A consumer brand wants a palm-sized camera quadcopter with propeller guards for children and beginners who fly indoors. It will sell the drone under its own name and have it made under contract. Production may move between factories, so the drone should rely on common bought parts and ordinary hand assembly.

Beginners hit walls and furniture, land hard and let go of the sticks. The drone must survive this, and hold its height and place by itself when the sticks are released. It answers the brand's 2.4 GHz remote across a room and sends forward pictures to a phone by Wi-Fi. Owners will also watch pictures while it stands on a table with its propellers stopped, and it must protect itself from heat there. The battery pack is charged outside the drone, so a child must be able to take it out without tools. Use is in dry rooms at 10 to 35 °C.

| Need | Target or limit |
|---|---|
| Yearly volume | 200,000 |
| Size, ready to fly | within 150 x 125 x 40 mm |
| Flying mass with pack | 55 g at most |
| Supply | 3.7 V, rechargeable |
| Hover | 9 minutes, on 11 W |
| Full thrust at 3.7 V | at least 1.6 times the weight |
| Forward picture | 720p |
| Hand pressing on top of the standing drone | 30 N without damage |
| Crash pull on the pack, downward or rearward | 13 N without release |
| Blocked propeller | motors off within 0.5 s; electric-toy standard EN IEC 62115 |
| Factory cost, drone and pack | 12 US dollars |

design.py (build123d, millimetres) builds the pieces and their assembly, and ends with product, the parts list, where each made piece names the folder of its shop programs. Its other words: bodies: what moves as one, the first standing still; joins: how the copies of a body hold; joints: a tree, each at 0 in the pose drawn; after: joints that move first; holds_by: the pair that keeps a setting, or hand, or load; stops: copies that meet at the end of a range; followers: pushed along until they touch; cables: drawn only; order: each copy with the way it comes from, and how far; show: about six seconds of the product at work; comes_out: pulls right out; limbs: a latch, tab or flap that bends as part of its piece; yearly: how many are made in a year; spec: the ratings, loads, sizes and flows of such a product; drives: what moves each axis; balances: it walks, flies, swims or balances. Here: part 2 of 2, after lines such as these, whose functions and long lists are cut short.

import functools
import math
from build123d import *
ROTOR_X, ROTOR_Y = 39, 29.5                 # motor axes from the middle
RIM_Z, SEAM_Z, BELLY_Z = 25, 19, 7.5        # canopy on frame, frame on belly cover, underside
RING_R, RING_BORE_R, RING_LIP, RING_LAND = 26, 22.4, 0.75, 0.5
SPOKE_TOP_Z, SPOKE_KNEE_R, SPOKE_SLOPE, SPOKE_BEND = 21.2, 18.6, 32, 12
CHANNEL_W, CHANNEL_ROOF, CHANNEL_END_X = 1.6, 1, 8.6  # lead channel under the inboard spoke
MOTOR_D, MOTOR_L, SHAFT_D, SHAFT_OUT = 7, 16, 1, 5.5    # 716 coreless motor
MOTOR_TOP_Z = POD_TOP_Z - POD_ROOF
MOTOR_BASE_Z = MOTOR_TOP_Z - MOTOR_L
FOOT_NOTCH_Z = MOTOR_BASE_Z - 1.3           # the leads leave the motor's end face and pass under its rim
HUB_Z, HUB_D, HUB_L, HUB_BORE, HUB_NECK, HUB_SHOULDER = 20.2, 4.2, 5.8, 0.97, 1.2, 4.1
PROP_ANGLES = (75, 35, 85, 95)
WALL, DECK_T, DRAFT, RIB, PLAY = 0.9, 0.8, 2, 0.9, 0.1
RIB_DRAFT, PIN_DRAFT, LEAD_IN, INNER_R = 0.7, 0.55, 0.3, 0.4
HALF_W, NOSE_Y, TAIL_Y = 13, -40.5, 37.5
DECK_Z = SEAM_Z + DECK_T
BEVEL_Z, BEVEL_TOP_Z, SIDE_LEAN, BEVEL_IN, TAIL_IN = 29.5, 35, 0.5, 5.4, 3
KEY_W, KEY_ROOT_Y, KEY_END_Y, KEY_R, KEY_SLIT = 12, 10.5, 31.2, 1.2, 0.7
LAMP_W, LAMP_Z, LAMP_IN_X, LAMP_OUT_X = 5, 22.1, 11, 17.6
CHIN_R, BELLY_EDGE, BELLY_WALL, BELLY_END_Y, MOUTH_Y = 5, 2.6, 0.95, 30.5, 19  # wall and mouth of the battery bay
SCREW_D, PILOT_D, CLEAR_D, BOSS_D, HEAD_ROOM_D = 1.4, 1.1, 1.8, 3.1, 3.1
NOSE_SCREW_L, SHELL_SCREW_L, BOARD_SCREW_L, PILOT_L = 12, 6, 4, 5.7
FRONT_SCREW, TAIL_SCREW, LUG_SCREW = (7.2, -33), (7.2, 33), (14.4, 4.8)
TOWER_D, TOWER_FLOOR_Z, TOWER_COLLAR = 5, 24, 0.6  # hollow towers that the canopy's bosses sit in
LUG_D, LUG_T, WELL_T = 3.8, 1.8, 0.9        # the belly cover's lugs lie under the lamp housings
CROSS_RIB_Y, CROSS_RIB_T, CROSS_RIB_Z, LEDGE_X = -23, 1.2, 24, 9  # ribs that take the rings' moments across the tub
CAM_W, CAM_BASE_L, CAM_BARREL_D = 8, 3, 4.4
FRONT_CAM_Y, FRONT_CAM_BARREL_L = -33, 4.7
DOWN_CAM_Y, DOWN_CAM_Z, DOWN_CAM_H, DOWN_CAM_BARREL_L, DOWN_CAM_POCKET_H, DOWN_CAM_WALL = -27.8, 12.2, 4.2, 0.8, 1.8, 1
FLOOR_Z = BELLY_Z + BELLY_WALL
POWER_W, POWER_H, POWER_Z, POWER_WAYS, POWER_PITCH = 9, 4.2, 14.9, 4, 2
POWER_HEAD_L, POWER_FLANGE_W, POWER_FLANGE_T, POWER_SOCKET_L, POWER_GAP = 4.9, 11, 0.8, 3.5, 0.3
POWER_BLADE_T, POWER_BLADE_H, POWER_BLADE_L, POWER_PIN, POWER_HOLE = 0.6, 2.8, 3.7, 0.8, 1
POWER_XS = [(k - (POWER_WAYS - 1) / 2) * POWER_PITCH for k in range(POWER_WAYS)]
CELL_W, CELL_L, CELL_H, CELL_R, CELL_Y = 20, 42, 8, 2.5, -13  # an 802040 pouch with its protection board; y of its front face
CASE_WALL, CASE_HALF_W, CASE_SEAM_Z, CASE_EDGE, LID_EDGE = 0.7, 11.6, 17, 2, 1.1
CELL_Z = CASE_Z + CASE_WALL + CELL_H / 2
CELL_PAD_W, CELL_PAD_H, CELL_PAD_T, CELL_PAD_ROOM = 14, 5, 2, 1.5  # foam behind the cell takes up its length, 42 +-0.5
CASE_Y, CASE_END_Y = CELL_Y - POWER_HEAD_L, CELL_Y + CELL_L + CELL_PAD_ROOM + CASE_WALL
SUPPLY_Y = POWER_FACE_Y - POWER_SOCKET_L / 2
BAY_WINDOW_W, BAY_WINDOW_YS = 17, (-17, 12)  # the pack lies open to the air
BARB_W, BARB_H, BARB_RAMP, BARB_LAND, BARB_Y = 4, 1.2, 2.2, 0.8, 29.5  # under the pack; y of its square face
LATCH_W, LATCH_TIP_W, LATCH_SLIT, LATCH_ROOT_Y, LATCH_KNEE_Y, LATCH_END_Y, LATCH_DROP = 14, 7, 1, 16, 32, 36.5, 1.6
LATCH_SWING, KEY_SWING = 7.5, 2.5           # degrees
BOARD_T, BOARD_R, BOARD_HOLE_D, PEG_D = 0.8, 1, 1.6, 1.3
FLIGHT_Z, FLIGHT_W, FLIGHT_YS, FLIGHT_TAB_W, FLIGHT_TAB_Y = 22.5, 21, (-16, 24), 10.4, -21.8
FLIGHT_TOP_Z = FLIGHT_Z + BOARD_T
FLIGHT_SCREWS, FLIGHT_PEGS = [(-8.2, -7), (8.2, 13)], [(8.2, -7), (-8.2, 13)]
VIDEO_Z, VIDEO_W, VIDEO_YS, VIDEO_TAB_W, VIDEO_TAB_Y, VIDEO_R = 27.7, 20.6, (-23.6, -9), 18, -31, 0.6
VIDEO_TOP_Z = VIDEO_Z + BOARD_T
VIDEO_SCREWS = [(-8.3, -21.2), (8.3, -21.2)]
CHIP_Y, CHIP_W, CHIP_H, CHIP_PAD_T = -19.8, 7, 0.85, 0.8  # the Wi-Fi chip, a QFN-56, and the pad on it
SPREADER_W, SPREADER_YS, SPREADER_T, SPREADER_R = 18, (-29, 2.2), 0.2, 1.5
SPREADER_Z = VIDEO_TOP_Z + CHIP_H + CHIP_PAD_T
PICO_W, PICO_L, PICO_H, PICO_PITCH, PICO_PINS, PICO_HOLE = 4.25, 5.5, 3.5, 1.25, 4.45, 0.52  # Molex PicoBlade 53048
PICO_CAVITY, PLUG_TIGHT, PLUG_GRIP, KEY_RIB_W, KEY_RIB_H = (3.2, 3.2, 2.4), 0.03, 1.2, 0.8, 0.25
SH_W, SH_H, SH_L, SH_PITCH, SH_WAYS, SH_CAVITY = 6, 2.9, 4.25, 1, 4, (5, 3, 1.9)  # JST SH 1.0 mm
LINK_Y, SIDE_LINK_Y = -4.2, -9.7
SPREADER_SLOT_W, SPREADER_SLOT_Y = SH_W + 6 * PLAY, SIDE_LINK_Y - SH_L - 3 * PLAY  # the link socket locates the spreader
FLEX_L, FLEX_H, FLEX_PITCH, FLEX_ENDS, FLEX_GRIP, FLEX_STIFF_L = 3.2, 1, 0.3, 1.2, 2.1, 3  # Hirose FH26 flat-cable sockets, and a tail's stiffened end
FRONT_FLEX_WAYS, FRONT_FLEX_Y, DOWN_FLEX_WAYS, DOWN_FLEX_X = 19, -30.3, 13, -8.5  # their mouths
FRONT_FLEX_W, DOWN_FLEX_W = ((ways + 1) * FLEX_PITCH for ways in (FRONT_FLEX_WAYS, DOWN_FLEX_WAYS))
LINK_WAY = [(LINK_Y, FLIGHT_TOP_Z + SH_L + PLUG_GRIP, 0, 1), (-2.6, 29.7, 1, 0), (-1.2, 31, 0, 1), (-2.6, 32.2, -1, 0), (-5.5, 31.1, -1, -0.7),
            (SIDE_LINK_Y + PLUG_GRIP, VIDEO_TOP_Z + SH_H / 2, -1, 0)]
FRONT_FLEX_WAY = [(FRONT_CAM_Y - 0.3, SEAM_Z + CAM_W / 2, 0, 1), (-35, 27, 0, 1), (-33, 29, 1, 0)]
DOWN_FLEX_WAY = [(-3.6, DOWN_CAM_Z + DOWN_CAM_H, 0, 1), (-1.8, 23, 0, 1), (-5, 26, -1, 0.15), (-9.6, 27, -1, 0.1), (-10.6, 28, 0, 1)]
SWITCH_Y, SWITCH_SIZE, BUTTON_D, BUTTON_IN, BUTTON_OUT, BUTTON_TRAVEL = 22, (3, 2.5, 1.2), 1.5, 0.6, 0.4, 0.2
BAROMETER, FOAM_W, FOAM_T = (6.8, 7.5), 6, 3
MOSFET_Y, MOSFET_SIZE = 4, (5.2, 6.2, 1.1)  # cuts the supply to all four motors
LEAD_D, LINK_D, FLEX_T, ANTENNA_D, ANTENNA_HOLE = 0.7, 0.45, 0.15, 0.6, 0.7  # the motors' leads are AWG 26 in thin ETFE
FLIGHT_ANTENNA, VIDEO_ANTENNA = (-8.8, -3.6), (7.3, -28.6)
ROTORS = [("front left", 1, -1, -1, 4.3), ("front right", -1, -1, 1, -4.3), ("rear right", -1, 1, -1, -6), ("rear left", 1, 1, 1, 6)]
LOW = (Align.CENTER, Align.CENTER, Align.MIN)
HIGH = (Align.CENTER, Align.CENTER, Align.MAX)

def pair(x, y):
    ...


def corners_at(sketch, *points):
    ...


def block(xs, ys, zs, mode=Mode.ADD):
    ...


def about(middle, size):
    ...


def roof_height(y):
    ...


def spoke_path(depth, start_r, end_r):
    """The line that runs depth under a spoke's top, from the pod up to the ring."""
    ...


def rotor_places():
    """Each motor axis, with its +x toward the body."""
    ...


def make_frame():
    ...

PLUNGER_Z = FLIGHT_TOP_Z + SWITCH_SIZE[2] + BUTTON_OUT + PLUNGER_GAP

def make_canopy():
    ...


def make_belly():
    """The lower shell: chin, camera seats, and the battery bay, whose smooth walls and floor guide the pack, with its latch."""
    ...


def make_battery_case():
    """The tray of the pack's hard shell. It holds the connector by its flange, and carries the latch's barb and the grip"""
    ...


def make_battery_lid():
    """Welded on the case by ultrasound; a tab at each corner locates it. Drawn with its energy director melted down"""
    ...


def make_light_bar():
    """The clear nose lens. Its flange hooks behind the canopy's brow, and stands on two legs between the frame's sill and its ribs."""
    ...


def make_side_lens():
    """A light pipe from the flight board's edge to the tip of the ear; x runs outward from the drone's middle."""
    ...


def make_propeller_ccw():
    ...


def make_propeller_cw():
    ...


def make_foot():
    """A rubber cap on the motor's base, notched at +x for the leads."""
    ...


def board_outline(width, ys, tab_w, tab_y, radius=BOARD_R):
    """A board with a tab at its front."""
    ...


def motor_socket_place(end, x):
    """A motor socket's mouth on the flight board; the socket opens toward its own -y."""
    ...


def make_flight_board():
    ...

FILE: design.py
@functools.cache
def make_video_board():
    with BuildPart() as board:
        extrude(board_outline(VIDEO_W, VIDEO_YS, VIDEO_TAB_W, VIDEO_TAB_Y, VIDEO_R), BOARD_T)
        with BuildSketch():
            with Locations(*VIDEO_SCREWS):
                Circle(BOARD_HOLE_D / 2)
            with Locations(VIDEO_ANTENNA):
                Circle(ANTENNA_HOLE / 2)
        extrude(amount=BOARD_T, mode=Mode.SUBTRACT)
    return board.part


def spreader_outline():
    """(x, y, radius) of each corner: a fork, whose prongs lie behind the canopy's vents."""
    half = [(SPREADER_W / 2, SPREADER_YS[0], SPREADER_R), (SPREADER_W / 2, SPREADER_YS[1], SPREADER_R),
            (SPREADER_SLOT_W / 2, SPREADER_YS[1], SPREADER_R), (SPREADER_SLOT_W / 2, SPREADER_SLOT_Y, INNER_R)]
    return half + [(-x, y, r) for x, y, r in half[::-1]]


def make_heat_spreader():
    with BuildPart() as plate:
        with BuildSketch() as outline:
            Polygon(*[(x, y) for x, y, _ in spreader_outline()], align=None)
            for x, y, radius in spreader_outline()[:4]:
                fillet(corners_at(outline, (x, y)), radius)
        extrude(amount=SPREADER_T)
    return plate.part


def make_cell_pad():
    with BuildPart() as foam:
        with BuildSketch():
            RectangleRounded(CELL_PAD_W, CELL_PAD_H, BOARD_R)
        extrude(amount=CELL_PAD_T)
    return foam.part


def make_barometer_foam():
    with BuildPart() as foam:
        with BuildSketch():
            RectangleRounded(FOAM_W, FOAM_W, BOARD_R)
        extrude(amount=FOAM_T)
    return foam.part


# ---------------------------------------------------------------- bought pieces
def make_motor_can():
    """Steel can, end cap, core magnet and two sintered bushes; the origin is the middle of the front face."""
    bush_r = SHAFT_D / 2 + 0.02
    with BuildPart() as can:
        with BuildSketch(Plane.XZ):
            Polygon((bush_r, 0.5), (1.3, 0.5), (1.3, 0), (MOTOR_D / 2 - 0.2, 0), (MOTOR_D / 2, -0.2), (MOTOR_D / 2, -MOTOR_L), (0, -MOTOR_L), (0, -14.8),
                    (3.15, -14.8), (3.15, -1), (2.5, -1), (2.5, -11.5), (bush_r, -11.5), (bush_r, -10), (0.8, -10), (0.8, -1.2), (bush_r, -1.2), align=None)
        revolve()
    return can.part


def make_motor_rotor():
    """Shaft, commutator and the self-supporting copper cup."""
    with BuildPart() as rotor:
        with BuildSketch(Plane.XZ):
            Polygon((0, SHAFT_OUT), (SHAFT_D / 2 - 0.1, SHAFT_OUT), (SHAFT_D / 2, SHAFT_OUT - 0.1), (SHAFT_D / 2, -11.6), (1, -11.6), (1, -12), (2.65, -12),
                    (2.65, -1.6), (3, -1.6), (3, -12.8), (0.8, -12.8), (0.8, -14.7), (0, -14.7), align=None)
        revolve()
    return rotor.part


def camera(base_l, barrel_l):
    """A camera head that looks along +z from its back at z = 0."""
    with BuildPart() as head:
        Box(CAM_W, CAM_W, base_l, align=LOW)
        Cylinder(CAM_BARREL_D / 2, base_l + barrel_l, align=LOW)
        with Locations((0, 0, base_l + barrel_l)):
            Cone(0.9, 1.8, 0.6, align=HIGH, mode=Mode.SUBTRACT)
    return head.part


def make_front_camera():
    return camera(CAM_BASE_L, FRONT_CAM_BARREL_L)


def make_down_camera():
    return camera(DOWN_CAM_H, DOWN_CAM_BARREL_L)


def make_cell():
    """The pouch with its protection board, which carries the blade receptacle; the origin is the middle of its front face."""
    zs, flange_y = about(POWER_Z - CELL_Z, POWER_H), CASE_WALL + PLAY - POWER_HEAD_L
    with BuildPart() as cell:
        with BuildSketch(Plane.XZ):
            RectangleRounded(CELL_W, CELL_H, CELL_R)
        extrude(amount=-CELL_L)
        chamfer(cell.faces().filter_by(Plane.XZ).edges(), 2 * LEAD_IN)
        block(about(0, POWER_W), (-POWER_HEAD_L, 1), zs)
        block(about(0, POWER_FLANGE_W), (flange_y, flange_y + POWER_FLANGE_T), zs)
        with BuildSketch(Plane.XY.offset(zs[0] + LEAD_IN)):
            with Locations(*[(x, -POWER_HEAD_L) for x in POWER_XS]):
                Rectangle(POWER_BLADE_T + PLAY, POWER_BLADE_L + PLAY, align=(Align.CENTER, Align.MIN))
                Trapezoid(POWER_PITCH - LEAD_IN, 2 * LEAD_IN, 50, align=(Align.CENTER, Align.MIN))
        extrude(amount=POWER_H - 2 * LEAD_IN, mode=Mode.SUBTRACT)
    return cell.part


def make_battery_socket():
    """The blade header, which hangs under z = 0 and points its blades toward +y; the origin lies between its pins."""
    blades_z = POWER_Z - FLIGHT_Z
    with BuildPart() as header:
        block(about(0, POWER_W), about(0, POWER_SOCKET_L), (blades_z - POWER_H / 2, 0))
        chamfer(header.edges().group_by(Axis.Z)[0], LEAD_IN)
        for x in POWER_XS:
            block(about(x, POWER_BLADE_T), (0, POWER_SOCKET_L / 2 + POWER_BLADE_L), about(blades_z, POWER_BLADE_H))
        chamfer(header.edges().filter_by(Axis.Z).group_by(Axis.Y)[-1], 2 * PLAY)
        with Locations(*[(x, 0) for x in POWER_XS]):
            Cylinder(POWER_PIN / 2, BOARD_T + 2 * PLAY, align=LOW)
    return header.part


def chip_square(height):
    with BuildPart() as body:
        Box(CHIP_W, CHIP_W, height, align=LOW)
    return body.part


def make_wifi_chip():
    return chip_square(CHIP_H)


def make_thermal_pad():
    return chip_square(CHIP_PAD_T)


def socket(width, length, height, cavity):
    """A keyed socket that stands on z = 0 and opens toward -y at y = 0."""
    with BuildPart() as body:
        block(about(0, width), (0, length), (0, height))
        block(about(0, cavity[0]), (0, cavity[1]), about(height / 2, cavity[2]), Mode.SUBTRACT)
        block(about(0, KEY_RIB_W), (0, cavity[1]), (height / 2, height / 2 + cavity[2] / 2 + KEY_RIB_H), Mode.SUBTRACT)
    return body.part


def plug(width, height, cavity):
    """Its plug, as it sits in it, held by friction at its flanks."""
    with BuildPart() as body:
        block(about(0, cavity[0] + PLUG_TIGHT), (0, cavity[1]), about(height / 2, cavity[2]))
        block(about(0, KEY_RIB_W), (0, cavity[1]), (height / 2, height / 2 + cavity[2] / 2 + KEY_RIB_H))
        block(about(0, width), (-PLUG_GRIP, 0), about(height / 2, cavity[2] + 2 * KEY_RIB_H))
    return body.part


def make_motor_socket():
    with BuildPart() as body:
        add(socket(PICO_W, PICO_L, PICO_H, PICO_CAVITY))
        with Locations(*pair(PICO_PITCH / 2, PICO_PINS)):
            Cylinder(0.18, BOARD_T + 0.8, align=HIGH)
    return body.part


def make_motor_plug():
    return plug(PICO_W, PICO_H, PICO_CAVITY)


def make_link_socket():
    return socket(SH_W, SH_L, SH_H, SH_CAVITY)


def make_link_plug():
    """The SH housing without side ears, which lies within the heat spreader's slot."""
    return plug(SH_CAVITY[0] + PLUG_TIGHT, SH_H, SH_CAVITY)


def flex_socket(tail_w):
    """A flip-lock flat-cable socket that stands on z = 0 and opens toward -y at y = 0."""
    with BuildPart() as body:
        block(about(0, tail_w + FLEX_ENDS), (0, FLEX_L), (0, FLEX_H))
        block(about(0, tail_w + PLAY), (0, FLEX_GRIP), about(FLEX_H / 2, FLEX_T + PLAY), Mode.SUBTRACT)
    return body.part


def make_front_flex_socket():
    return flex_socket(FRONT_FLEX_W)


def make_down_flex_socket():
    return flex_socket(DOWN_FLEX_W)


def make_switch():
    with BuildPart() as body:
        Box(*SWITCH_SIZE, align=LOW)
        with Locations((0, 0, SWITCH_SIZE[2])):
            Cylinder(BUTTON_D / 2 + 0.03, BUTTON_IN + BUTTON_TRAVEL, align=HIGH, mode=Mode.SUBTRACT)
    return body.part


def make_common_mosfet():
    with BuildPart() as body:
        Box(*MOSFET_SIZE, align=LOW)
    return body.part


def make_switch_button():
    with BuildPart() as button:
        with Locations((0, 0, SWITCH_SIZE[2] - BUTTON_IN)):
            Cylinder(BUTTON_D / 2, BUTTON_IN + BUTTON_OUT, align=LOW)
    return button.part


def tapping_screw(length):
    """A 1.4 mm cross-head screw for plastics; its shank points to -z from the head's face."""
    with BuildPart() as screw:
        with BuildSketch(Plane.XZ):
            Polygon((0, -length), (0.15, -length), (SCREW_D / 2, 1.1 - length), (SCREW_D / 2, 0), (1.35, 0), (1.35, 0.7), (0.95, 1.15), (0, 1.15), align=None)
        revolve()
        with Locations(*[Location((0, 0, 1.15), (0, 0, a)) for a in (0, 90)]):
            Box(1.5, 0.35, 0.6, align=HIGH, mode=Mode.SUBTRACT)
    return screw.part


def make_nose_screw():
    return tapping_screw(NOSE_SCREW_L)


def make_shell_screw():
    return tapping_screw(SHELL_SCREW_L)


def make_board_screw():
    return tapping_screw(BOARD_SCREW_L)


# ---------------------------------------------------------------- assembly
CW, CCW = ([k for k, rotor in enumerate(ROTORS) if rotor[3] == hand] for hand in (-1, 1))
UPWARD = (180, 0, 0)
LINK_PLACES = [Location((0, LINK_Y - SH_H / 2, FLIGHT_TOP_Z + SH_L), (-90, 0, 0)), Location((0, SIDE_LINK_Y, VIDEO_TOP_Z), (0, 0, 180))]

if __name__ == "__main__":
    axes = rotor_places()
    motors = [axis * Location((0, 0, MOTOR_TOP_Z)) for axis in axes]
    hubs = [axis * Location((0, 0, HUB_Z), (0, 0, angle)) for axis, angle in zip(axes, PROP_ANGLES)]
    sockets = [motor_socket_place(end, x) for _, _, end, _, x in ROTORS]
    can, rotor, shell_screw, board_screw = make_motor_can(), make_motor_rotor(), make_shell_screw(), make_board_screw()
    motor_socket, motor_plug, link_socket, link_plug = make_motor_socket(), make_motor_plug(), make_link_socket(), make_link_plug()
    assembly = Compound(children=[
        Location() * make_frame(),  # Frame-1
        Location() * make_canopy(),  # Canopy-1
        Location() * make_belly(),  # Belly cover-1
        Location() * make_light_bar(),  # Light bar-1
        *[Location((0, 0, LAMP_Z), (0, 0, a)) * make_side_lens() for a in (0, 180)],  # Side lens
        *[motors[k] * can for k in CW],  # Motor CW
        *[motors[k] * can for k in CCW],  # Motor CCW
        *[motors[k] * rotor for k in CW],  # Motor rotor CW
        *[motors[k] * rotor for k in CCW],  # Motor rotor CCW
        *[hubs[k] * make_propeller_cw() for k in CW],  # Propeller CW
        *[hubs[k] * make_propeller_ccw() for k in CCW],  # Propeller CCW
        *[axis * make_foot() for axis in axes],  # Foot
        Location((0, 0, FLIGHT_Z)) * make_flight_board(),  # Flight board-1
        Location((*BAROMETER, FLIGHT_TOP_Z)) * make_barometer_foam(),  # Barometer foam-1
        Location((0, SWITCH_Y, FLIGHT_TOP_Z)) * make_switch(),  # Power switch-1
        Location((0, SWITCH_Y, FLIGHT_TOP_Z)) * make_switch_button(),  # Switch button-1
        Location((0, SUPPLY_Y, FLIGHT_Z)) * make_battery_socket(),  # Battery socket-1
        Location((0, MOSFET_Y, FLIGHT_TOP_Z)) * make_common_mosfet(),  # Common MOSFET-1
        *[place * motor_socket for place in sockets],  # Motor socket
        *[place * motor_plug for place in sockets],  # Motor plug
        LINK_PLACES[0] * link_socket,  # Upright link socket-1
        LINK_PLACES[1] * link_socket,  # Side link socket-1
        *[place * link_plug for place in LINK_PLACES],  # Link plug
        Location((0, 0, VIDEO_Z)) * make_video_board(),  # Video board-1
        Location((0, FRONT_FLEX_Y, VIDEO_TOP_Z)) * make_front_flex_socket(),  # Front flex socket-1
        Location((DOWN_FLEX_X, DOWN_CAM_Y, VIDEO_TOP_Z), (0, 0, -90)) * make_down_flex_socket(),  # Down flex socket-1
        Location((0, CHIP_Y, VIDEO_TOP_Z)) * make_wifi_chip(),  # Wi-Fi chip-1
        Location((0, CHIP_Y, VIDEO_TOP_Z + CHIP_H)) * make_thermal_pad(),  # Thermal pad-1
        Location((0, 0, SPREADER_Z)) * make_heat_spreader(),  # Heat spreader-1
        Location((0, FRONT_CAM_Y, SEAM_Z), (90, 0, 0)) * make_front_camera(),  # Front camera-1
        Location((0, DOWN_CAM_Y, DOWN_CAM_Z + DOWN_CAM_H), UPWARD) * make_down_camera(),  # Down camera-1
        Location((0, CELL_Y, CELL_Z)) * make_cell(),  # Battery-1
        Location((0, CELL_Y + CELL_L, CELL_Z), (-90, 0, 0)) * make_cell_pad(),  # Cell pad-1
        Location() * make_battery_case(),  # Battery case-1
        Location() * make_battery_lid(),  # Battery lid-1
        *[Location((*at, SEAM_Z - LUG_T), UPWARD) * shell_screw for at in pair(*LUG_SCREW)],  # Shell screw
        *[Location((*at, TOWER_FLOOR_Z), UPWARD) * shell_screw for at in pair(*TAIL_SCREW)],  # Shell screw
        *[Location((*at, SEAM_Z - WELL_T), UPWARD) * make_nose_screw() for at in pair(*FRONT_SCREW)],  # Nose screw
        *[Location((*at, FLIGHT_TOP_Z)) * board_screw for at in FLIGHT_SCREWS],  # Board screw
        *[Location((*at, VIDEO_TOP_Z)) * board_screw for at in VIDEO_SCREWS],  # Board screw
    ])


# ---------------------------------------------------------------- product
def copies(name, count, first=1):
    return [f"{name}-{k}" for k in range(first, first + count)]


def drive_copy(kind, k):
    """The copy of a handed piece that belongs to rotor k."""
    return f"{kind} CW-{CW.index(k) + 1}" if k in CW else f"{kind} CCW-{CCW.index(k) + 1}"


def motor_leads(k):
    """Both leads of rotor k: out of the motor's end face, through the foot's notch, up the pod's slit, along the spoke's channel and through the deck to the plug."""
    _, side, end, hand, socket_x = ROTORS[k]
    depth = CHANNEL_ROOF + LEAD_D / 2 + 2 * PLAY
    channel = spoke_path(depth, 2, RING_R)
    level_z, plug_z = SPOKE_TOP_Z - depth, FLIGHT_TOP_Z + PICO_H / 2
    run = [((1.1, MOTOR_BASE_Z), (0.8, -1)), ((2.8, FOOT_NOTCH_Z + LEAD_D / 2 + 1.5 * PLAY), (1, 0)), ((4.9, 4), (0, 1)), ((4.9, 8.6), (0, 1))]
    run += [(((channel @ u).X, (channel @ u).Z), ((channel % u).X, (channel % u).Z)) for u in (0.18, 0.4, 0.6, 0.75, 0.87)]
    run += [((ROTOR_X - CHANNEL_END_X - 3, level_z), (1, 0))]
    leads = []
    for lane, colour in zip((-side, side), ("red", "blue") if hand < 0 else ("white", "black")):  # plus, red or white, on pin 1 of every socket
        y, x = end * ROTOR_Y + lane * LEAD_D / 2, socket_x - side * end * lane * PICO_PITCH / 2
        points = [((side * (ROTOR_X - r), y, z), (-side * dr, 0, dz)) for (r, z), (dr, dz) in run]
        points += [((side * (CHANNEL_END_X + 0.3), y - end * 0.1, DECK_Z + 1.1), (-side, -end * 0.2, 1))]
        if end < 0:
            points += [((x + side * 0.6, CROSS_RIB_Y - 1, plug_z - 0.3), (-side * 0.3, 1, 0.3))]
        points += [((x, FLIGHT_YS[end > 0] + end * PLUG_GRIP, plug_z), (0, -end, 0))]
        leads.append({"d": LEAD_D, "finish": f"{colour} plastic", "through": [["airframe", list(p), list(way)] for p, way in points]})
    return leads


def cable(d, finish, *points):
    return {"d": d, "finish": finish, "through": [["airframe", list(p), list(way)] for p, way in points]}


def flex_tail(way, mouth, width, place):
    """A camera's tail, drawn by its two edges: along its way, then straight into its socket. place(along, across) gives x and y."""
    way = [*way, *[(mouth + FLEX_GRIP - back, VIDEO_TOP_Z + FLEX_H / 2, 1, 0) for back in (FLEX_STIFF_L, 0)]]
    return [cable(FLEX_T, "orange plastic", *[((*place(u, edge), z), (*(b - a for a, b in zip(place(0, 0), place(du, 0))), dz)) for u, z, du, dz in way])
            for edge in about(0, width - FLEX_T)]


BLACK, GREEN = "black plastic", "#9be014 plastic"
MOTOR = "coreless DC motor 7 x 16, 3.7 V 3 W, 19,000 rpm/V, 0.6 ohm, 1 mm shaft, AWG 26 leads, {}"
SWITCH = "tactile switch Omron B3U-1000P, 12 V 50 mA"
RPM, ANTENNA_Z = 33000, 26.4
PACK = ["Battery case-1", "Battery lid-1", "Battery-1", "Cell pad-1"]
ALL = range(len(ROTORS))
JOINTS = [f"{name} rotor" for name, *_ in ROTORS]

product = {
    "name": "Mini camera quadcopter with ring guards",
    "yearly": 200000,
    "pieces": {
        "Frame": {"folder": "frame", "material": "PP", "finish": BLACK},
        "Canopy": {"folder": "canopy", "material": "ABS", "finish": GREEN},
        "Belly cover": {"folder": "belly_cover", "material": "ABS", "finish": BLACK},
        "Battery case": {"folder": "battery_case", "material": "PP", "finish": BLACK},
        "Battery lid": {"folder": "battery_lid", "material": "PP", "finish": BLACK},
        "Light bar": {"folder": "light_bar", "material": "PC", "finish": "#e4f4ff plastic"},
        "Side lens": {"folder": "side_lens", "material": "PC", "finish": "#cfe6ff plastic"},
        "Propeller CW": {"folder": "propeller_cw", "material": "PP", "finish": GREEN},
        "Propeller CCW": {"folder": "propeller_ccw", "material": "PP", "finish": GREEN},
        "Foot": {"folder": "foot", "material": "rubber NR", "finish": "black rubber"},
        "Flight board": {"folder": "flight_board", "material": "FR4", "finish": "green plastic"},
        "Video board": {"folder": "video_board", "material": "FR4", "finish": "blue plastic"},
        "Heat spreader": {"folder": "heat_spreader", "material": "aluminium 3003-H14", "finish": "black anodised aluminium"},
        "Cell pad": {"folder": "cell_pad", "material": "foam", "finish": "black foam"},
        "Barometer foam": {"folder": "barometer_foam", "material": "foam", "finish": "black foam"},
        "Motor CW": {"bought": MOTOR.format("clockwise"), "material": "steel", "finish": "nickel", "grams": 2.5},
        "Motor rotor CW": {"bought": MOTOR.format("clockwise"), "material": "steel", "finish": "copper", "grams": 0.5},
        "Motor CCW": {"bought": MOTOR.format("anticlockwise"), "material": "steel", "finish": "nickel", "grams": 2.5},
        "Motor rotor CCW": {"bought": MOTOR.format("anticlockwise"), "material": "steel", "finish": "copper", "grams": 0.5},
        "Battery": {"bought": "lithium-polymer battery 802040, 3.7 V 500 mAh 25C, 42 long with protection board, PTC thermistor and 14 A blade receptacle", "finish": "aluminium", "grams": 12.4},
        "Front camera": {"bought": "camera module 720p, 8 x 8, 2.8 V, JPEG output, with 19-way flex tail 6 wide", "finish": BLACK, "grams": 0.5},
        "Down camera": {"bought": "optical-flow camera module VGA, 8 x 8, 2.8 V, with 13-way flex tail 4.2 wide", "finish": BLACK, "grams": 0.4},
        "Power switch": {"bought": SWITCH, "finish": "steel", "grams": 0.02},
        "Switch button": {"bought": SWITCH, "finish": BLACK, "grams": 0.005},
        "Battery socket": {"bought": "battery blade connector, raised right-angle header, 4 ways at 2 mm, two a pole, 14 A", "finish": BLACK, "grams": 0.5},
        "Common MOSFET": {"bought": "P-channel MOSFET 20 V, 5 milliohm at most from 2.5 V at the gate, 5 x 6 package", "finish": BLACK, "grams": 0.1},
        "Wi-Fi chip": {"bought": "Wi-Fi chip ESP32-S3FH4R2, 4 MB flash and 2 MB PSRAM in its package, 3.3 V 1 W", "finish": BLACK, "grams": 0.1},
        "Thermal pad": {"bought": "thermal pad 7 x 7 x 0.8, 3 W/mK, acrylic, adhesive on both faces", "finish": "grey rubber", "grams": 0.08},
        "Motor socket": {"bought": "socket Molex PicoBlade 53048-0210, 2.5 A", "finish": "white plastic", "grams": 0.08},
        "Motor plug": {"bought": "plug Molex PicoBlade 51021-0200, 2.5 A", "finish": "white plastic", "grams": 0.04},
        "Upright link socket": {"bought": "socket JST BM04B-SRSS-TB, 1 A", "finish": "white plastic", "grams": 0.08},
        "Side link socket": {"bought": "socket JST SM04B-SRSS-TB, 1 A", "finish": "white plastic", "grams": 0.08},
        "Link plug": {"bought": "plug JST SHR-04V-S, 1 A", "finish": "white plastic", "grams": 0.04},
        "Front flex socket": {"bought": "FPC socket Hirose FH26-19S-0.3SHW, 19 ways, 0.3 mm", "finish": "white plastic", "grams": 0.05},
        "Down flex socket": {"bought": "FPC socket Hirose FH26-13S-0.3SHW, 13 ways, 0.3 mm", "finish": "white plastic", "grams": 0.04},
        "Nose screw": {"bought": f"TAPPING {SCREW_D}x{NOSE_SCREW_L}"},
        "Shell screw": {"bought": f"TAPPING {SCREW_D}x{SHELL_SCREW_L}"},
        "Board screw": {"bought": f"TAPPING {SCREW_D}x{BOARD_SCREW_L}"},
    },
    "bodies": {
        "airframe": ["Frame-1"],
        **{JOINTS[k]: [drive_copy("Motor rotor", k), drive_copy("Propeller", k)] for k in ALL},
        "battery": PACK,
        "button": ["Switch button-1"],
    },
    "joins": [
        *[[drive_copy("Motor", k), "Frame-1", "press"] for k in ALL],
        *[[f"Foot-{k + 1}", drive_copy("Motor", k), "glue"] for k in ALL],
        *[[drive_copy("Propeller", k), drive_copy("Motor rotor", k), "press"] for k in ALL],
        *[[part, "Flight board-1", "solder"] for part in copies("Motor socket", 4) + ["Upright link socket-1", "Power switch-1", "Battery socket-1", "Common MOSFET-1"]],
        *[[part, "Video board-1", "solder"] for part in ("Side link socket-1", "Front flex socket-1", "Down flex socket-1", "Wi-Fi chip-1")],
        ["Thermal pad-1", "Wi-Fi chip-1", "glue"], ["Heat spreader-1", "Thermal pad-1", "glue"],
        # the plugs are held by their contacts and friction ribs, and pull out by hand
        *[[f"Motor plug-{k + 1}", f"Motor socket-{k + 1}", "press"] for k in ALL],
        ["Link plug-1", "Upright link socket-1", "press"], ["Link plug-2", "Side link socket-1", "press"],
        ["Barometer foam-1", "Flight board-1", "glue"],  # glued round its edge only, and squeezed by a third over the sensor
        ["Battery lid-1", "Battery case-1", "weld"], ["Cell pad-1", "Battery-1", "glue"],
        ["Front camera-1", "Belly cover-1", "glue"], ["Down camera-1", "Belly cover-1", "glue"],
    ],
    "joints": [
        *[{"name": joint, "type": "hinge", "on": "airframe", "moves": joint, "at": [side * ROTOR_X, end * ROTOR_Y, MOTOR_TOP_Z], "axis": [0, 0, hand]}
          for joint, (_, side, end, hand, _) in zip(JOINTS, ROTORS)],
        {"name": "battery", "type": "slide", "on": "airframe", "moves": "battery", "at": [0, CELL_Y, CELL_Z], "axis": [0, 1, 0], "range": [0, TAIL_Y - CASE_Y],
         "comes_out": True, "after": {"battery latch": LATCH_SWING}, "holds_by": ["battery latch", "Battery case-1"]},
        {"name": "switch", "type": "slide", "on": "airframe", "moves": "button", "at": [0, SWITCH_Y, FLIGHT_TOP_Z], "axis": [0, 0, -1], "range": [0, BUTTON_TRAVEL],
         "holds_by": ["Switch button-1", "Power switch-1"]},  # a metal dome in the switch holds the button up
    ],
    "limbs": [
        {"name": "battery latch", "of": "Belly cover-1",
         "box": [[-LATCH_W / 2 - 0.3, LATCH_ROOT_Y + 0.5, BELLY_Z - LATCH_DROP - 0.2], [LATCH_W / 2 + 0.3, LATCH_END_Y + 0.3, FLOOR_Z + 0.05]],
         "at": [0, LATCH_ROOT_Y + 0.5, BELLY_Z + BELLY_WALL / 2], "axis": [-1, 0, 0], "range": [0, LATCH_SWING]},
        {"name": "power key", "of": "Canopy-1", "box": [[-KEY_W / 2 - PLAY, KEY_ROOT_Y + 0.3, PLUNGER_Z - 0.05], [KEY_W / 2 + PLAY, KEY_END_Y + PLAY, BEVEL_TOP_Z]],
         "at": [0, KEY_ROOT_Y + 0.3, roof_height(KEY_ROOT_Y) - WALL / 2], "axis": [-1, 0, 0], "range": [0, KEY_SWING]},
    ],
    "followers": [{"joint": "switch", "between": ["Switch button-1", "power key"], "toward": -1}],
    "stops": [{"joint": "battery", "at": 0, "between": ["Battery case-1", "Belly cover-1"]},
              {"joint": "switch", "at": BUTTON_TRAVEL, "between": ["Switch button-1", "Power switch-1"]}],
    # Direct drive, 0.5 mN m an ampere. With 0.08 ohm in the pack and 0.08 in each motor's switch, shunt, plug and leads, a cell at 3.7 V sags to 3.05 V and turns
    # the propellers at 33,000 rpm: 0.9 mN m on 1.9 A, and 0.22 N each, 1.8 times the weight from all four. Hovering takes 24,300 rpm and 1.1 A a motor.
    # The peak is what the current limit of 2.2 A gives.
    "drives": [{"joint": JOINTS[k], "by": [drive_copy("Motor", k), drive_copy("Motor rotor", k)], "rated": 0.0009, "peak": 0.001, "speed": 6 * RPM, "brake": False} for k in ALL],
    "balances": True,
    # Rails
    #   VBAT  3.7 V (3.0 to 4.2), 3.1 A in hover, 8.1 A at full power, 9.4 A with all motors at their limit: 12.5 A cell, 14 A blade connector J1 on the flight board, its planes
    #   +3V0  3.0 V, 40 mA: flight board U5, for the controller, radio, inertial sensor and barometer
    #   +3V3  3.3 V, 0.45 A at most, from 2.5 V of VBAT up: flight board U6, a buck-boost converter, through the 1 A link to the video board, for the Wi-Fi chip (0.3 A),
    #         the nose lamps (40 mA) and the cameras' regulators (2.8 V 60 mA, 1.5 V 40 mA). That board's 1.2 W at most leave by 18 cm2 of board and spreader.
    #         Cut-out: the Wi-Fi chip reads its own temperature and halves the front camera's frame rate from 75 C, and cuts it to a quarter from 78 C. At 80 C with the motors off
    #         it tells the controller, which drops U6's enable (VIDEO_ON) until the power key is pressed again
    # Loads and inputs
    #   four motors: 5 A MOSFETs Q1 to Q4 with freewheel diodes, 2.5 A sockets J2 to J5 (pin 1 VBAT behind Q5, pin 2 switched), two AWG 26 leads each under the inboard spoke. The controller reads a
    #     20 milliohm shunt under each MOSFET at every pulse and holds that motor to 2.2 A. It stops all four if one stays at the limit for 0.3 s on less than 2.7 V,
    #     pulse width times VBAT (a jam); a motor that reaches the limit at full speed, as on a fresh cell, runs on.
    #     It also stops them if one takes over 60% of its stall current at that voltage for 0.3 s on less than 2.7 V, as a jam below 1.5 V does not reach the limit
    #   front and downward camera: video board J2 and J3, a flex tail each;  radio and Wi-Fi: a 31 mm wire antenna each
    #   side lamps: on the flight board, by two controller pins;  nose lamps: on the video board, by its Q1;  power key: SW1, which wakes the controller
    #   stop: the remote's stop key, like every other stop, drops all four gates and opens Q5, the common MOSFET between J1 and the motors, by a controller pin of its own.
    #     The pin drives Q5's gate through a small N-channel MOSFET: its own 3.0 V would leave 1.2 V at the gate on a fresh cell, and Q5 might stay on.
    #     Resistors at the gates hold all five off in reset; there are no brakes or encoders
    "cables": [
        *[lead for k in ALL for lead in motor_leads(k)],  # drawn round where the channel's nibs pinch them
        *[cable(LINK_D, f"{colour} plastic", *[((x, y, z), (0, dy, dz)) for y, z, dy, dz in LINK_WAY])
          for x, colour in zip([(k - (SH_WAYS - 1) / 2) * SH_PITCH for k in range(SH_WAYS)], ("red", "black", "yellow", "white"))],
        # each tail rises through the deck and turns round an edge of the video board into a socket on top of it
        *flex_tail(FRONT_FLEX_WAY, FRONT_FLEX_Y, FRONT_FLEX_W, lambda along, across: (across, along)),
        *flex_tail(DOWN_FLEX_WAY, DOWN_FLEX_X, DOWN_FLEX_W, lambda along, across: (along, DOWN_CAM_Y + across)),
        cable(ANTENNA_D, "grey plastic", ((*FLIGHT_ANTENNA, FLIGHT_TOP_Z), (0, 0, 1)), ((FLIGHT_ANTENNA[0], FLIGHT_ANTENNA[1] + 3, ANTENNA_Z), (0, 1, 0)),
              ((FLIGHT_ANTENNA[0], 26, ANTENNA_Z), (0, 1, 0))),
        # the Wi-Fi antenna lies round the nose, away from the heat spreader and the cell
        cable(ANTENNA_D, "grey plastic", ((*VIDEO_ANTENNA, VIDEO_Z), (0.3, -0.3, -1)), ((9.6, -31.5, ANTENNA_Z), (0.1, -1, 0)), ((9.4, -34.6, ANTENNA_Z), (-0.2, -1, 0)),
              ((6.5, -37, ANTENNA_Z), (-1, 0, 0)), ((-8.5, -37, ANTENNA_Z), (-1, 0, 0))),
    ],

    "order": [
        {"put": ["Frame-1"]},
        *[{"put": [drive_copy("Motor", k), drive_copy("Motor rotor", k)], "from": [0, 0, -1], "travel": 25} for k in ALL],
        {"put": copies("Foot", 4), "from": [0, 0, -1], "travel": 8},
        {"group": "belly", "steps": [
            {"put": ["Belly cover-1"]},
            {"put": ["Front camera-1", "Down camera-1"], "from": [0, 0, 1], "travel": 16}]},
        {"put": ["@belly"], "from": [0, 0, -1], "travel": 25},  # the cameras' tails stand upright and pass through the deck's windows
        {"put": copies("Shell screw", 2), "from": [0, 0, -1], "travel": 20},
        {"group": "flight", "steps": [
            {"put": ["Flight board-1"]},
            {"put": copies("Motor socket", 4) + ["Upright link socket-1", "Common MOSFET-1"], "from": [0, 0, 1], "travel": 8},
            {"put": ["Battery socket-1"], "from": [0, 0, -1], "travel": 5},
            {"put": ["Power switch-1", "Switch button-1"], "from": [0, 0, 1], "travel": 8},
            {"put": ["Barometer foam-1"], "from": [0, 0, 1], "travel": 8}]},
        {"put": ["@flight"], "from": [0, 0, 1], "travel": 22},
        {"put": copies("Board screw", 2), "from": [0, 0, 1], "travel": 12},
        {"put": copies("Motor plug", 2), "path": [[0, -PICO_CAVITY[1] - 0.3, 0], [0, 0, 10]]},
        {"put": copies("Motor plug", 2, 3), "path": [[0, PICO_CAVITY[1] + 0.3, 0], [0, 0, 10]]},
        {"group": "video", "steps": [
            {"put": ["Video board-1"]},
            {"put": ["Front flex socket-1", "Down flex socket-1", "Side link socket-1", "Wi-Fi chip-1"], "from": [0, 0, 1], "travel": 5},
            {"put": ["Link plug-2"], "from": [0, 1, 0], "travel": 8}]},
        {"put": ["@video"], "from": [0, 0, 1], "travel": 10},
        {"put": copies("Board screw", 2, 3), "from": [0, 0, 1], "travel": 10},
        {"put": ["Link plug-1"], "from": [0, 0, 1], "travel": 10},  # and both tails are pushed in and latched, from above and in plain view
        {"put": ["Thermal pad-1"], "from": [0, 0, 1], "travel": 10},
        {"put": ["Heat spreader-1"], "from": [0, 0, 1], "travel": 10},
        {"put": ["Light bar-1", *copies("Side lens", 2)], "from": [0, 0, 1], "travel": 10},
        {"put": ["Canopy-1"], "from": [0, 0, 1], "travel": 16},
        {"put": copies("Nose screw", 2) + copies("Shell screw", 2, 3), "from": [0, 0, -1], "travel": 25},
        {"put": [drive_copy("Propeller", k) for k in ALL], "from": [0, 0, 1], "travel": 12},
        {"group": "cell", "steps": [{"put": ["Battery-1"]}, {"put": ["Cell pad-1"], "from": [0, 1, 0], "travel": 5}]},
        {"group": "pack", "steps": [
            {"put": ["Battery case-1"]},
            {"put": ["@cell"], "from": [0, 0, 1], "travel": 12},
            {"put": ["Battery lid-1"], "from": [0, 0, 1], "travel": 8}]},
        {"put": ["@pack"], "from": [0, 1, 0], "travel": 60},
    ],
    "show": [
        {"move": {"power key": KEY_SWING}, "seconds": 0.4},
        {"move": {"power key": 0}, "light": True, "seconds": 0.4},
        *[{"move": {JOINTS[k]: 360 * (left if ROTORS[k][1] > 0 else right) for k in ALL}, "seconds": seconds, "steady": True}
          for left, right, seconds in ((2, 2, 1), (8, 8, 1.5), (13, 9, 0.8), (14, 14, 0.8), (20, 20, 1.5))],
    ],
    "spec": {"grams": 43, "volts": 3.7, "watts": 11, "run_hours": 0.15, "size": [2 * (ROTOR_X + RING_R), 2 * (ROTOR_Y + RING_R), None],
             "loads": [{"on": "Canopy-1", "newtons": 30, "way": [0, 0, -1], "at": [0, 0, roof_height(0)]},
                       {"on": "Belly cover-1", "newtons": 13, "way": [0, 0, -1], "at": [BAY_WINDOW_W / 2 + 1, CELL_Y + CELL_L / 2, FLOOR_Z]},
                       {"on": "Belly cover-1", "newtons": 13, "way": [0, 1, 0], "at": [0, BARB_Y + 2 * PLAY, BELLY_Z + BELLY_WALL / 2]}]},
}
